**Kick-off: capo for ukuleles**

Beginners' and school ukulele players need a capo that they can put on, move and take off between songs. Most of them hold the instrument with one hand while they do it. We want a small guitar-type capo for that market. It is a cheap product, and we plan for 200,000 a year.

**Instrument.** Necks are 35 to 38 mm wide and 11 to 22 mm thick at the middle, strings not counted. Fingerboards are flat. One capo must fit them all with no adjusting. Nothing hard may touch the instrument.

**Grip.** At least 25 N on a typical 15 mm neck, so that the strings sound clean. No more than 60 N on the thickest neck, so that they are not pulled sharp.

**Hand.** One hand does everything. Working it may take no more than 30 N at the ends of whatever the hand holds, and the hand may have to span no more than 85 mm, as many players are children.

**Abuse.** It must take 100 N from a strong hand, at the middle of whatever that hand holds and at any setting. Players will also let go of it at any moment, on or off the instrument, and it must survive that.

**Life.** 10,000 times on and off the thickest neck, with sweaty hands and damp rooms. No rust, and no rattle in the case.

**Size and mass.** It has to go into a case pocket of 100 x 80 x 15 mm. It often stays clipped to the headstock of a very light instrument, so keep it to 18 g.

Processes, materials and suppliers are open. Please come back with a layout, the load cases worked through, and a plain statement of which targets you meet, which you miss and which need samples.

The designer's answer:

The neck decides most of this. The capo has to span anything from 11 to 22 mm with one hand and no adjusting. A screw clamp covers the range but has to be wound at every move. An over-centre lever closes to one fixed gap, so over 11 mm of range it needs an adjuster too. A spring that is always closing, with two handles to open it, needs neither. Its weakness is that the grip changes with the neck, so I have to check both ends of the range.

**How far it opens, and how hard it closes**

I put the middle of the neck about 27 mm from the pivot, which leaves room for half of a 38 mm neck on the hinge side. There, each degree of opening gives roughly half a millimetre. Shut, the pads are about 7.5 mm apart at that place; at 32 degrees they are about 23 mm apart, so a 22 mm neck leaves only about 1 mm for its frets and strings.

One jaw is straight, because the fingerboard is flat. The other is hollowed near the hinge and then runs straight to its tip. The two straight parts are parallel at 15 degrees, when the gap is about 14 mm, close to the typical neck.

My first thought for the spring is a torsion coil round the pivot. Full opening needs about 1.6 N·m. With 2.2 mm wire the stress is 32 x 1590 / (π x 2.2³) = 1520 MPa, which is already high, and wound close round a 3 mm pin, to keep the hinge small, it needs over five turns for the right rate. That is 12 mm of coil, more than I want for the whole width of the capo, and the hinge still has to fit. A compression spring across the handles, below the pivot, takes no width from the hinge.

I choose 1.1 mm wire, 6.7 mm outside, with 10 active coils. The rate is 81,500 x 1.1⁴ / (8 x 5.6³ x 10) = 8.5 N/mm. It is 25.5 mm long free, 24 mm with the jaws shut and 14.8 mm fully open. Its lever arm about the pivot grows from 15.2 to 17.4 mm on the way.

- Shut: 1.5 mm x 8.5 = 13 N, enough to keep it from rattling.
- 15 mm neck, about 17 degrees: 53 N x 16.6 / 27 = 33 N.
- 22 mm neck, about 30 degrees: 86 N x 17.4 / 27 = 55 N.
- Fully open: 91 N x 17.4 / 70 = 23 N at the handle tips.

The handle tips lie 72 and 74 mm from the pivot. Longer handles would be easier to squeeze, but they would add to the span and the mass. At rest the tips span about 76 mm.

The spring's line swings as the arms turn, by about 9 degrees against one arm and 23 against the other. Flat pocket floors would bend the coil sideways, so each floor has a shallow ridge on which the end coil rocks. A tapered peg in each pocket keeps the coil in place.

**Where it stops**

The open stop has to take the 100 N squeeze. That acts about 50 mm from the pivot, and the spring carries 1.59 N·m of it, which leaves 3.4 N·m. The obvious stop is the fork on a shoulder of the tongue, but that is at most 4 mm from the pivot and would see over 800 N. I let the two spring pegs meet inside the coil instead, 16 mm from the pivot: 3,400 / 16 = about 210 N. On the smaller peg's tip, 2.4 mm across, that is 46 MPa. The spring is then still 1.6 mm from solid.

The closed stop has to absorb a snap from full opening: ½ x 8.5 x (10.7² − 1.5²) = 480 N·mm, nearly half a joule. Plastic on plastic beside the pivot would hammer the rivet and its bores. So a notch in the neck pad lands on the corner of the string pad, and the fork's floor stays 0.8 mm clear of the tongue's heel. The notch is placed so that the pads meet 4 degrees early and rest slightly squeezed.

**Two arms and a hinge**

An aluminium casting would be stiff, but it is twice as dense as filled nylon, and the walls round the cores are already down to 1.5 mm. Unfilled plastics creep under a spring that never lets go. I take PA6 with 30% glass, injection moulded; 200,000 a year pays for dedicated tools.

Both arms are 11 mm wide and part on their middle plane, with 1 degree of draft each way. The hollows face the way that the slides draw, so the outer sides stay closed and smooth for the hand. The string arm needs one slide for its pad groove, coring, pocket and peg. The neck arm needs two, one from the rear for fork, coring, pocket and peg, and one for the pad groove. The elbow would be a thick lump, so a 2.6 mm slot runs through the tongue and leaves two cheeks.

The neck arm's fork straddles the 6 mm tongue with 0.2 mm of play in all. The rivet is cold-headed steel: a 2.9 mm shank turns in the tongue's 3 mm bore, and a thinner knurled end presses into the far ear. It works in double shear: 210 / (2 x 5.4 mm²) = 19 MPa at the thin end. A screw could work loose, and it would let the player pinch the fork.

**Soft faces**

Both pads are compression-moulded silicone, 9 mm wide. The string pad is 3.8 mm thick with a face 47 mm long, so it covers a 38 mm neck with margin. The neck pad is 3.3 mm thick and moulded to the jaw's curve, so that it does not try to peel off. Silicone does not take common glue, so both are primed and bonded with cyanoacrylate, and a key on each back sits in a groove and takes the shear.

The spring is music wire, coiled to order, with closed and ground ends. It is preset, nickel plated against sweat, and baked after plating to drive out hydrogen. The rivet is plated too.

**Putting it together**

The pads are glued to their arms first. The spring stands on the string arm's peg, and the neck arm comes in along it and takes the free end on its own peg. With the handles held about 5 degrees open, so that the pads are clear, the ears go up into their recess until the bores line up. The far ear then lies on a flat anvil and the rivet is pressed in until its tip meets the anvil, so no force crosses the fork. The rivet's length leaves 0.1 mm under its head.

**Against the brief**

- Necks 11 to 22 mm thick, 35 to 38 mm wide, one hand, no adjusting: met up to about 20 mm, missed at 22 mm. There, frets and strings have only about 1 mm of room, and a fret of about 1 mm with a string on it already needs more; how much more is to be tested. The hollow jaw has to sit deeper, by what frets and strings prove to need; that lowers the grip on every neck. On the thickest neck the hollow jaw reaches only about 6 mm past the middle and its face leans 15 degrees from the other, so friction has to hold it: each pad needs a coefficient of at least tan 7.5° = 0.13, to be tested on damp necks.
- Grip: met on 15 mm, with 33 N against 25 N. Missed on 22 mm: it is 55 N, and up to 59 N with frets and strings, so a spring only 5% too strong gives 62 N. An 11 mm neck gets only about 19 N, which needs a playing test.
- Opening force and span: met, 23 N against 30 N and 76 mm against 85 mm.
- Nothing hard on the instrument: met by the layout, as the pads stand proud of both jaws; to be confirmed on real necks.
- 100 N squeeze: the rivet is comfortable at 19 MPa. The smaller peg is pressed 15 degrees off its axis, so it also bends: 210 x sin 15° x 5.4 mm = 290 N·mm. With the thrust that makes about 60 MPa at its root, which the resin stands. The neck arm's crotch is the weak place, at an estimated 70 MPa against about 105 for damp resin; to be tested. A whole-hand grip of 250 N would break the slim handles; whether they must stand more than the brief's 100 N is for the buyer to say.
- Slipping shut: missed. The blow bends the string arm's elbow, and the notch behind the tongue's shoulder may see 100 to 180 MPa for a moment. I give it a 0.6 mm radius. Damp resin stands only about 105 MPa, so the elbow has to be made deeper there until the blow stays below that, at some cost in mass. How deep depends on how far the pads give under the blow, which has to be measured. Let go over an 11 mm neck, the jaws still land with ½ x 8.5 x (10.7² − 3.8²) = 425 N·mm, so the new elbow has to be worked out for that too.
- 10,000 uses on the thickest neck: missed. The wire sees 8 x 91 x 5.6 / (π x 1.1³) = 975 MPa fully open. A cautious estimate gives only some 3,500 strokes to the stop, though far more at the smaller openings of normal use. The spring has to be reworked to last 10,000 strokes to the stop and, across its tolerance, to keep 25 N on a 15 mm neck and stay under 60 N on the thickest; it may need wider pockets, and then a life test.
- Rust, the pads' glue, the hinge's wear and the rivet's hold in the ear: to be tested over 10,000 uses. Rattle: met by the spring's preload, 13 N against a weight of 0.2 N.
- Case pocket of 100 x 80 x 15 mm: met, 88 x 72 mm, and 11.5 mm over the rivet head.
- 18 g: missed. I set 17 g in the specification as the figure to reach, but I estimate about 21 g. The excess is in the arms round the spring pocket and in the solid key of the string pad; I keep it for strength and for full backing under the strings. A question to the buyer: is 21 g acceptable on the headstock, and a little more for the deeper jaw, the elbow and the new spring?
- Cost: not costed. Three slides and a special rivet are where I would look first.

The model below still has the old jaw, spring and elbow. All three must be changed before it is released, and the buyer must have answered on the mass.

design.py (build123d, millimetres) builds the pieces and their assembly, and ends with product, the parts list, where each made piece names the folder of its shop programs. Its other words: bodies: what moves as one, the first standing still; joins: how the copies of a body hold; joints: a tree, each at 0 in the pose drawn; stops: copies that meet at the end of a range; springs: their two ends; order: each copy with the way it comes from, and how far; show: about six seconds of the product at work; stands: false if it is held, hung or bolted down; yearly: how many are made in a year; spec: the ratings, loads, sizes and flows of such a product.

FILE: design.py
"""Spring trigger capo, ukulele size.

The arms and the neck pad lie in XY, with the pivot at the origin and their width along Z.
"""
from math import acos, atan2, degrees, hypot, radians, tan

from build123d import *


# Both arms
WIDTH = 11
DRAFT = 1
WALL = 1.5  # the least wall round the hollows between the handles
CORE_WIDTH = WIDTH - 2 * WALL
CORE_REACH = 20  # a core runs out this far, clear of its arm
CORE_RADIUS = 0.6
GROOVE_WIDTH, GROOVE_DRAFT = 4, 2  # takes a pad's key
PIVOT_HEIGHT = 63.6

# Hinge
OPENING = 32
EAR_RADIUS = 3.6
RECESS_RADIUS = 4.5
TONGUE_WIDTH = 6
TONGUE_DROP, TONGUE_SHOULDER = 3.2, 4.1
FORK_WIDTH, FORK_DRAFT = TONGUE_WIDTH + 0.2, 0.5
SHOULDER_GAP = 0.3  # left between the fork's floor and the shoulder at full opening
HEEL_GAP = 0.8  # left between the fork's floor and the tongue's heel, so that jaws which snap shut land on their pads alone
SHOULDER_ROUND, SHOULDER_RUN = 0.6, -55  # rounds the notch behind the shoulder, which the jaw's load pulls open
BORE, KNURL_BORE = 3, 2.6  # through the near ear and the tongue; through the far ear
COUNTERBORE, COUNTERBORE_DEPTH, COUNTERBORE_ROUND = 4.2, 0.6, 0.3

# String arm
JAW_TIP, JAW_ANGLE, JAW_LENGTH = (-53.8, -5.1), 3.5, 49.3
JAW_NOSE, CROWN, CROWN_RADIUS = (-53.1, -1.6), (-30, 2.9), 300
ELBOW, ELBOW_RADIUS = (12.8, 9.2), 10.5
REAR_TIP_OUTER, REAR_TIP_INNER = (34.5, -62.7), (32.1, -63.7)
REAR_ROOT, REAR_CURVE = (5.4, -1.9), 900
BACK_ROUND, NOSE_ROUND, REAR_TIP_ROUND, INNER_ROUND = 2, 0.8, 1.2, 0.3
STRING_SLIDE = 197  # the way that its cores draw
JAW_CORE = [(-35, -0.6), (-6.3, 4.5), (-6.1, -2.8)]  # the floor of the pad's groove
ELBOW_CORE = [(14.2, -0.9), (15.8, -6.2)]
WEB_CORE, WEB_CORE_WIDTH = [(-8, 3.9), (4.4, 6.2), (14, -2)], 2.6  # a slot through the tongue
HANDLE_CORE = [(19.3, -18), (31.5, -58)]

# Neck arm: its seat leaves the ear in a wide arc, turns through the hollow and runs straight to the tip
SEAT_START, SEAT_BEND, SEAT_END = -10, -31, -101.5
SEAT_RADIUS, HOLLOW_RADIUS, SEAT_STRAIGHT = 38.2, 13.7, 22.3
CHIN, CHIN_CURVE = (-44.9, -16.9), 145
CROTCH, CROTCH_RADIUS = (-13.3, -25.8), 2.6
FRONT_TIP_OUTER, FRONT_TIP_INNER = (-41.2, -61.7), (-39.1, -64.1)
FRONT_CURVE, SPINE_CURVE = 141, 147
NAPE, NAPE_RADIUS = (3, -3.3), 20
FRONT_TIP_RADIUS, GRIP_ROUND, SPINE_ROUND = 1.2, 1.5, 0.7
NECK_SLIDE, GROOVE_SLIDE = 0, 90  # the ways that its cores draw
NECK_CORE_WIDTH = 5  # leaves thick flanges where a squeeze bends the arm most
NAPE_CORE = [(-3.6, -9.4), (-2.7, -7)]
CROTCH_CORE = [(-12.4, -25.4), (-15.5, -23.8), (-15.5, -22.2)]
FRONT_CORE = [(-34.3, -57.4), (-12.4, -27.4)]

# Pads
PAD_WIDTH = WIDTH - 2
PAD_ROUND = 0.5
GLUE_LINE = 0.05  # round each key
STRING_PAD_LENGTH, STRING_PAD_THICK, STRING_PAD_SLANT = 48.4, 3.8, 20
NECK_PAD_THICK = 3.3
NECK_KEY_START, NECK_KEY_STRAIGHT, NECK_KEY_HEIGHT = -52, 17, 1.5
LIP_START, LIP_ROUND = -15.2, 0.4
PAD_SQUEEZE = 4  # the pads meet at the hinge this many degrees before the jaws are shut, and bear the spring's preload
LIP_ROOT, LIP_RELIEF = -7, 0.4

# Spring
WIRE, SPRING_OUTER = 1.1, 6.7
ACTIVE_COILS = 10
SPRING_FITTED, SPRING_FREE = 24, 25.5  # its ends are closed and ground, and it is preset
SPRING_ARM, SPRING_ANGLE = 15.2, 9
SPRING_OFFSET = 8.9  # from the neck arm's seat to the foot of the lever arm
POCKET = 7
STRING_SWING, NECK_SWING = 5, 12  # the spring swings this far each way in its pockets
PEG_ROOT, PEG_OVERRUN = 4.3, 0.6  # each cone runs on past its seat and its stop
STRING_PEG_TIP, NECK_PEG_TIP = 2.8, 2.2
STRING_PEG = 9.5  # the pegs' tips stand a little out of their pockets, inside the coil

# Rivet
SHANK = BORE - 0.1
KNURL, KNURL_LEAD = KNURL_BORE + 0.02, 0.3  # the blank only fills the hole; the rolled crests stand 0.1 higher all round and bite into the far ear
HEAD, HEAD_RIM, HEAD_HEIGHT = 3.8, 0.4, 1
HEAD_GAP = 0.1  # under the head, so that it cannot close the fork
RIVET_LENGTH = WIDTH - COUNTERBORE_DEPTH + HEAD_GAP
KNURL_LENGTH = (WIDTH - FORK_WIDTH) / 2
RIVET_SHANK = [(SHANK / 2, 0), (SHANK / 2, KNURL_LENGTH + KNURL_LEAD - RIVET_LENGTH), (KNURL / 2, KNURL_LENGTH - RIVET_LENGTH),
               (KNURL / 2, KNURL_LEAD - RIVET_LENGTH), (KNURL / 2 - KNURL_LEAD, -RIVET_LENGTH), (0, -RIVET_LENGTH)]


def polar(length, angle, start=(0, 0)):
    return Vector(start) + Vector(length, 0).rotate(Axis.Z, angle)


JAW_FRAME = Pos(JAW_TIP) * Rot(0, 0, JAW_ANGLE)
JAW_ROOT = polar(JAW_LENGTH, JAW_ANGLE, JAW_TIP)
STRING_PAD_CORNER = Vector(STRING_PAD_LENGTH - STRING_PAD_THICK * tan(radians(STRING_PAD_SLANT)), -STRING_PAD_THICK)
SEAT_CENTRE = polar(EAR_RADIUS + SEAT_RADIUS, SEAT_START + 180)
HOLLOW_CENTRE = polar(SEAT_RADIUS - HOLLOW_RADIUS, SEAT_BEND, SEAT_CENTRE)
NECK_SEAT = polar(-SPRING_OFFSET, SPRING_ANGLE, polar(SPRING_ARM, SPRING_ANGLE - 90))
STRING_SEAT = polar(SPRING_FITTED, SPRING_ANGLE, NECK_SEAT)
NECK_POCKET_WAY, STRING_POCKET_WAY = SPRING_ANGLE - NECK_SWING, SPRING_ANGLE + 180 + STRING_SWING
PEG_STOP = polar(STRING_PEG, STRING_POCKET_WAY, STRING_SEAT)


def facing(point, angle):
    """The plane through a point that faces the way of the angle; its x runs across the width."""
    return Plane(Vector(point), x_dir=(0, 0, 1), z_dir=polar(1, angle))


def tangent_point(point, radius, side):
    """Where a line from the point touches a circle about the pivot."""
    x, y, *_ = point
    return polar(radius, degrees(atan2(y, x) + side * acos(radius / hypot(x, y))))


def nearest(shapes, point, z=0):
    return shapes.sort_by_distance(Vector(point) + Vector(0, 0, z))[0]


def seat_line(lift=0, start=SEAT_START, straight=SEAT_STRAIGHT):
    """The J of the hollow jaw, lifted toward the instrument's neck."""
    with BuildLine(mode=Mode.PRIVATE) as seat:
        bend = min(start, SEAT_BEND)
        if start > bend:
            CenterArc(SEAT_CENTRE, SEAT_RADIUS - lift, start, bend - start)
        hollow = CenterArc(HOLLOW_CENTRE, HOLLOW_RADIUS - lift, bend, SEAT_END - bend)
        Line(hollow @ 1, polar(straight, SEAT_END - 90, hollow @ 1))
    return Wire(seat.edges())


def core(floor, way, width, mouth, taper=DRAFT, radius=0):
    """A hollow that opens one way from its floor. It has its width at the mouth plane and narrows inward."""
    floor = floor if isinstance(floor, Wire) else Wire.make_polygon(floor, close=False)
    with BuildPart(mode=Mode.PRIVATE) as hollow:
        with BuildSketch():
            with BuildLine():
                add(floor)
                Polyline(floor @ 0, polar(CORE_REACH, way - DRAFT, floor @ 0), polar(CORE_REACH, way + DRAFT, floor @ 1), floor @ 1)
            make_face()
        extrude(amount=WIDTH, both=True)
        for side in (Vector(0, 0, 1), Vector(0, 0, -1)):
            flank = Plane(mouth.origin + side * width / 2, z_dir=side - mouth.z_dir * tan(radians(taper)))
            split(bisect_by=flank, keep=Keep.BOTTOM)
        if radius:
            fillet(hollow.edges(), radius)
    return hollow.part


def spring_pocket(seat, way, swing):
    """A blind pocket with a ridge across its floor. The spring's end rocks on it, and lies flat at each end of its swing."""
    floor = facing(seat, way).offset(-POCKET / 2 * tan(radians(swing + DRAFT)))
    with BuildPart(mode=Mode.PRIVATE) as pocket:
        with BuildSketch(floor):
            Circle(POCKET / 2)
        with BuildSketch(floor.offset(CORE_REACH)):
            Ellipse(*(POCKET / 2 + CORE_REACH * tan(radians(angle)) for angle in (DRAFT, swing)))
        loft(ruled=True)
        with BuildSketch():
            Polygon(seat, *(polar(POCKET, way + turn, seat) for turn in (90 + swing, 180, 270 - swing)), align=None)
        extrude(amount=POCKET, both=True, mode=Mode.SUBTRACT)
    return pocket.part


def peg(seat, way, tip, turn=0):
    """Guides the spring, and is the open stop: it ends where it meets the other peg once its arm has made the turn."""
    stop = facing(PEG_STOP.rotate(Axis.Z, -turn), STRING_POCKET_WAY - turn)
    length = (stop.origin - seat).length + 2 * PEG_OVERRUN
    with BuildPart(mode=Mode.PRIVATE) as post:
        with Locations(facing(seat, way).offset(-PEG_OVERRUN)):
            Cone(PEG_ROOT / 2, tip / 2, length, align=(Align.CENTER, Align.CENTER, Align.MIN))
        split(bisect_by=stop, keep=Keep.TOP if turn else Keep.BOTTOM)
    return post.part


def fork_slot():
    """The room between the ears. The front of its floor clears the tongue's heel, and the rear its shoulder."""
    heel = Axis(JAW_ROOT - (0, HEEL_GAP), Vector(0, -TONGUE_DROP) - JAW_ROOT)
    knee = heel.intersect(Axis(polar(TONGUE_DROP + SHOULDER_GAP, -90 - OPENING), polar(1, -OPENING)))
    front = heel.position - heel.direction
    floor = [polar(2 * EAR_RADIUS, -OPENING, knee), knee, front, (front.X, RECESS_RADIUS + 1)]
    return core(floor, NECK_SLIDE, FORK_WIDTH, facing((0, 0), NECK_SLIDE), FORK_DRAFT)


def web_slot():
    """Cores out the elbow, between the two cheeks of the tongue."""
    with BuildLine(mode=Mode.PRIVATE) as floor:
        straight = Line(*WEB_CORE[:2])
        TangentArc(*WEB_CORE[1:], tangent=straight % 1)
    return core(Wire(floor.edges()), STRING_SLIDE, WEB_CORE_WIDTH, facing((0, -TONGUE_DROP), -90), DRAFT, CORE_RADIUS)


def string_groove(gap=0):
    """Cores out the straight jaw. The string pad's key, smaller by the gap, fills it to its floor."""
    floor = [Vector(point) - (gap, gap) for point in JAW_CORE]
    return core(floor, STRING_SLIDE, GROOVE_WIDTH - 2 * gap, facing(JAW_TIP, JAW_ANGLE - 90), GROOVE_DRAFT, CORE_RADIUS)


def front_core_floor():
    """The floor of the channel behind the front handle."""
    with BuildLine(mode=Mode.PRIVATE) as floor:
        RadiusArc(*FRONT_CORE, -FRONT_CURVE - WALL)
    return Wire(floor.edges())


def neck_groove(gap=0):
    """Follows the hollow jaw. The neck pad's key, smaller by the gap, fills it to its floor."""
    floor = seat_line(gap - NECK_KEY_HEIGHT, NECK_KEY_START, NECK_KEY_STRAIGHT)
    return core(floor, GROOVE_SLIDE, GROOVE_WIDTH - 2 * gap, facing(floor @ 0, GROOVE_SLIDE))


def make_string_arm():
    with BuildPart() as arm:
        with BuildSketch() as profile:
            with BuildLine():
                Line(JAW_TIP, JAW_NOSE)
                FilletPolyline(JAW_NOSE, CROWN, ELBOW, radius=CROWN_RADIUS)
                Polyline(ELBOW, REAR_TIP_OUTER, REAR_TIP_INNER)
                inner = RadiusArc(REAR_TIP_INNER, REAR_ROOT, -REAR_CURVE)
                rear, front = tangent_point(REAR_ROOT, RECESS_RADIUS, 1), tangent_point(JAW_ROOT, RECESS_RADIUS, -1)
                Line(REAR_ROOT, rear)
                ThreePointArc(rear, (0, RECESS_RADIUS), front)
                Polyline(front, JAW_ROOT, JAW_TIP)
            make_face()
            fillet(nearest(profile.vertices(), ELBOW), ELBOW_RADIUS)
        extrude(amount=WIDTH / 2, dir=(0, 0, 1))
        draft(arm.faces() - arm.faces().filter_by(Plane.XY), Plane.XY, DRAFT)
        fillet(nearest(arm.edges(), CROWN, WIDTH / 2), BACK_ROUND)
        fillet(nearest(arm.edges(), JAW_NOSE, WIDTH / 4), NOSE_ROUND)
        fillet(nearest(arm.edges(), REAR_TIP_OUTER, WIDTH / 4), REAR_TIP_ROUND)
        inside = (inner @ 0.5, (0, RECESS_RADIUS), JAW_ROOT.add(JAW_TIP) / 2)
        fillet([nearest(arm.edges(), point, WIDTH / 2) for point in inside], INNER_ROUND)
        # Tongue; its heel and its shoulder run on into the arm
        heel, root = JAW_ROOT + (JAW_ROOT - (0, -TONGUE_DROP)).normalized(), polar(1, SHOULDER_RUN, REAR_ROOT)
        with BuildSketch() as tongue:
            Polygon(heel, (0, -TONGUE_DROP), (TONGUE_SHOULDER, -TONGUE_DROP), REAR_ROOT, root,
                    (root.X, RECESS_RADIUS + 1), (heel.X, RECESS_RADIUS + 1), align=None)
            fillet(nearest(tongue.vertices(), REAR_ROOT), SHOULDER_ROUND)
        extrude(amount=TONGUE_WIDTH / 2, dir=(0, 0, 1))
        mirror(about=Plane.XY)
        Hole(BORE / 2)
        # Pad groove, coring, spring pocket and peg
        add([string_groove(), web_slot()], mode=Mode.SUBTRACT)
        for floor in (ELBOW_CORE, HANDLE_CORE):
            add(core(floor, STRING_SLIDE, CORE_WIDTH, facing(REAR_ROOT, STRING_SLIDE), radius=CORE_RADIUS), mode=Mode.SUBTRACT)
        add(spring_pocket(STRING_SEAT, STRING_POCKET_WAY, STRING_SWING), mode=Mode.SUBTRACT)
        add(peg(STRING_SEAT, STRING_POCKET_WAY, STRING_PEG_TIP))
    return arm.part


def make_neck_arm():
    seat = seat_line()
    with BuildPart() as arm:
        with BuildSketch() as profile:
            with BuildLine():
                add(seat)
                tip = Line(seat @ 1, CHIN)
                RadiusArc(CHIN, CROTCH, -CHIN_CURVE)
                front = RadiusArc(CROTCH, FRONT_TIP_OUTER, FRONT_CURVE)
                Line(FRONT_TIP_OUTER, FRONT_TIP_INNER)
                spine = RadiusArc(FRONT_TIP_INNER, NAPE, -SPINE_CURVE)
                ear = Line(NAPE, tangent_point(NAPE, EAR_RADIUS, 1))
                ThreePointArc(ear @ 1, (0, EAR_RADIUS), seat @ 0)
            make_face()
            for corner, radius in ((CROTCH, CROTCH_RADIUS), (FRONT_TIP_INNER, FRONT_TIP_RADIUS), (NAPE, NAPE_RADIUS)):
                fillet(nearest(profile.vertices(), corner), radius)
        extrude(amount=WIDTH / 2, dir=(0, 0, 1))
        draft(arm.faces() - arm.faces().filter_by(Plane.XY), Plane.XY, DRAFT)
        fillet(nearest(arm.edges(), front @ 0.5, WIDTH / 2), GRIP_ROUND)
        fillet([nearest(arm.edges(), line @ 0.5, WIDTH / 2) for line in (spine, tip)], SPINE_ROUND)
        mirror(about=Plane.XY)
        # Rivet bore; the narrow hole in the far ear takes the knurl
        Hole(KNURL_BORE / 2)
        with Locations((0, 0, WIDTH / 2)):
            CounterBoreHole(BORE / 2, COUNTERBORE / 2, COUNTERBORE_DEPTH, WIDTH / 2)
        fillet(nearest(arm.edges(), (COUNTERBORE / 2, 0), WIDTH / 2), COUNTERBORE_ROUND)
        # Fork, pad groove, coring, spring pocket and peg
        add([fork_slot(), neck_groove()], mode=Mode.SUBTRACT)
        mouth = Plane(spine @ 0.5, z_dir=(spine % 0.5).rotate(Axis.Z, -90))
        for floor in (NAPE_CORE, CROTCH_CORE, front_core_floor()):
            add(core(floor, NECK_SLIDE, NECK_CORE_WIDTH, mouth, radius=CORE_RADIUS), mode=Mode.SUBTRACT)
        add(spring_pocket(NECK_SEAT, NECK_POCKET_WAY, NECK_SWING), mode=Mode.SUBTRACT)
        add(peg(NECK_SEAT, NECK_POCKET_WAY, NECK_PEG_TIP, OPENING))
    return arm.part


def make_string_pad():
    """Its back lies on y = 0, from the jaw's tip along x."""
    with BuildPart() as pad:
        with BuildSketch():
            Polygon((0, 0), (0, -STRING_PAD_THICK), STRING_PAD_CORNER, (STRING_PAD_LENGTH, 0), align=None)
        extrude(amount=PAD_WIDTH / 2, both=True)
        fillet(pad.edges() - pad.edges().group_by(Axis.Y)[-1], PAD_ROUND)
        # Key
        add(split(JAW_FRAME.inverse() * string_groove(GLUE_LINE), Plane.ZX, mode=Mode.PRIVATE))
    return pad.part


def make_neck_pad():
    back, face = seat_line(0, LIP_START), seat_line(NECK_PAD_THICK, LIP_START)
    with BuildPart() as pad:
        with BuildSketch() as profile:
            with BuildLine():
                add([back, face])
                Line(back @ 0, face @ 0)
                Line(back @ 1, face @ 1)
            make_face()
            # Notch for the string pad's corner: the closed stop
            corner, touching = STRING_PAD_CORNER, Rot(0, 0, -PAD_SQUEEZE) * JAW_FRAME
            with Locations(touching):
                Polygon(corner, polar(WIDTH, 90 - STRING_PAD_SLANT, corner), polar(WIDTH, 180, corner), align=None, mode=Mode.SUBTRACT)
            fillet(nearest(profile.vertices(), (touching * Pos(corner)).position), PAD_ROUND)
            fillet(nearest(profile.vertices(), face @ 1), 2 * PAD_ROUND)
            fillet(profile.vertices().sort_by(Axis.Y)[-2:], LIP_ROUND)
        extrude(amount=PAD_WIDTH / 2, both=True)
        fillet([nearest(pad.edges(), face @ 0.5, side * PAD_WIDTH / 2) for side in (1, -1)], PAD_ROUND)
        # The lip is a little narrower than the pad
        with Locations((0, LIP_ROOT, PAD_WIDTH / 2), (0, LIP_ROOT, -PAD_WIDTH / 2)):
            Box(3 * WIDTH, WIDTH, 2 * LIP_RELIEF, align=(Align.CENTER, Align.MIN, Align.CENTER), mode=Mode.SUBTRACT)
        # Key
        with BuildPart():
            with BuildSketch(Plane(back @ 0, x_dir=(0, 0, -1), z_dir=back % 0)):
                Rectangle(PAD_WIDTH, 2 * NECK_KEY_HEIGHT)
            sweep(path=back)
            add(neck_groove(GLUE_LINE), mode=Mode.INTERSECT)
    return pad.part


def make_spring():
    """The room that the coil takes at its fitted length."""
    with BuildPart() as spring:
        with BuildSketch():
            Circle(SPRING_OUTER / 2)
            Circle(SPRING_OUTER / 2 - WIRE, mode=Mode.SUBTRACT)
        extrude(amount=SPRING_FITTED)
    return spring.part


def make_rivet():
    """Drive rivet, its head on z = 0. Its thinner end is knurled and chamfered."""
    with BuildPart() as rivet:
        with BuildSketch(Plane.XZ):
            with BuildLine():
                TangentArc((0, HEAD_HEIGHT), (HEAD / 2, HEAD_RIM), tangent=(1, 0))
                Polyline((HEAD / 2, HEAD_RIM), (HEAD / 2, 0), *RIVET_SHANK, (0, HEAD_HEIGHT))
            make_face()
        revolve(axis=Axis.Z)
    return rivet.part


UPRIGHT = Pos(0, 0, PIVOT_HEIGHT) * Rot(90, 0, 0)

if __name__ == "__main__":
    assembly = Compound(children=[
        UPRIGHT * make_string_arm(),  # String arm-1
        UPRIGHT * make_neck_arm(),  # Neck arm-1
        UPRIGHT * JAW_FRAME * make_string_pad(),  # String pad-1
        UPRIGHT * make_neck_pad(),  # Neck pad-1
        UPRIGHT * facing(NECK_SEAT, SPRING_ANGLE).location * make_spring(),  # Spring-1
        UPRIGHT * Pos(0, 0, RIVET_LENGTH - WIDTH / 2) * make_rivet(),  # Rivet-1
    ])


def place(point):
    return list((UPRIGHT * Pos(point)).position)


def way(angle, length=1):
    return list(polar(length, angle).rotate(Axis.X, 90))

product = {
    "name": "Spring trigger capo",
    "yearly": 200000,
    "pieces": {
        "String arm": {"folder": "string_arm", "material": "PA6-GF30", "finish": "#2b2b2f plastic"},
        "Neck arm": {"folder": "neck_arm", "material": "PA6-GF30", "finish": "#2b2b2f plastic"},
        "String pad": {"folder": "string_pad", "material": "silicone", "finish": "#9fa2aa rubber"},
        "Neck pad": {"folder": "neck_pad", "material": "silicone", "finish": "#9fa2aa rubber"},
        "Spring": {"folder": "spring", "material": "spring steel", "finish": "nickel"},
        "Rivet": {"folder": "rivet", "material": "cold-heading steel C10C", "finish": "nickel"},
    },
    "bodies": {"frame": ["String arm-1", "String pad-1"], "lever": ["Neck arm-1", "Neck pad-1", "Rivet-1"]},
    "joins": [
        # The pads' backs and keys are primed for silicone and glued all over with cyanoacrylate; the keys take the shear
        ["String pad-1", "String arm-1", "glue"],
        ["Neck pad-1", "Neck arm-1", "glue"],
        ["Rivet-1", "Neck arm-1", "press"],
    ],
    "joints": [{"name": "open", "type": "hinge", "on": "frame", "moves": "lever", "at": place((0, 0)), "axis": [0, -1, 0], "range": [0, OPENING]}],
    "stops": [
        {"joint": "open", "at": 0, "between": ["Neck pad-1", "String pad-1"]},  # the notch on the string pad's corner
        {"joint": "open", "at": OPENING, "between": ["Neck arm-1", "String arm-1"]},  # peg on peg, inside the spring
    ],
    "springs": [{"copy": "Spring-1", "from": ["lever", place(NECK_SEAT)], "to": ["frame", place(STRING_SEAT)]}],
    "order": [
        {"put": ["String arm-1"]},
        {"put": ["String pad-1"], "from": way(JAW_ANGLE - 90), "travel": 15},
        {"put": ["Spring-1"], "from": way(SPRING_ANGLE + 180), "travel": 15},
        {"group": "jaw", "steps": [{"put": ["Neck arm-1"]}, {"put": ["Neck pad-1"], "from": way(GROOVE_SLIDE), "travel": 15}]},
        # The jaw comes in along the spring and takes its free end on the peg; the coil bows aside until the ears go up into their recess
        {"put": ["@jaw"], "path": [way(JAW_ANGLE - 90 - STRING_PAD_SLANT, 11), way(SPRING_ANGLE + 180, 60)]},
        {"put": ["Rivet-1"], "from": [0, -1, 0], "travel": 15},  # pressed until its tip meets the anvil under the far ear
    ],
    "show": [
        {"move": {"open": OPENING}, "seconds": 1.5},
        {"move": {"open": OPENING / 2}, "seconds": 1.5},
        {"move": {"open": OPENING}, "seconds": 1.5},
        {"move": {"open": 0}, "seconds": 1.5},
    ],
    "stands": False,
    "spec": {
        "size": [88, WIDTH, 72],
        "grams": 17,
        "loads": [
            {"joint": "open", "newtons": 100},  # a hard squeeze, spread over the middle of the handles
            {"on": "String pad-1", "newtons": 55, "way": way(JAW_ANGLE + 90), "at": place(polar(JAW_LENGTH / 2, JAW_ANGLE, JAW_TIP))},  # the strings, on the thickest neck
        ],
    },
}
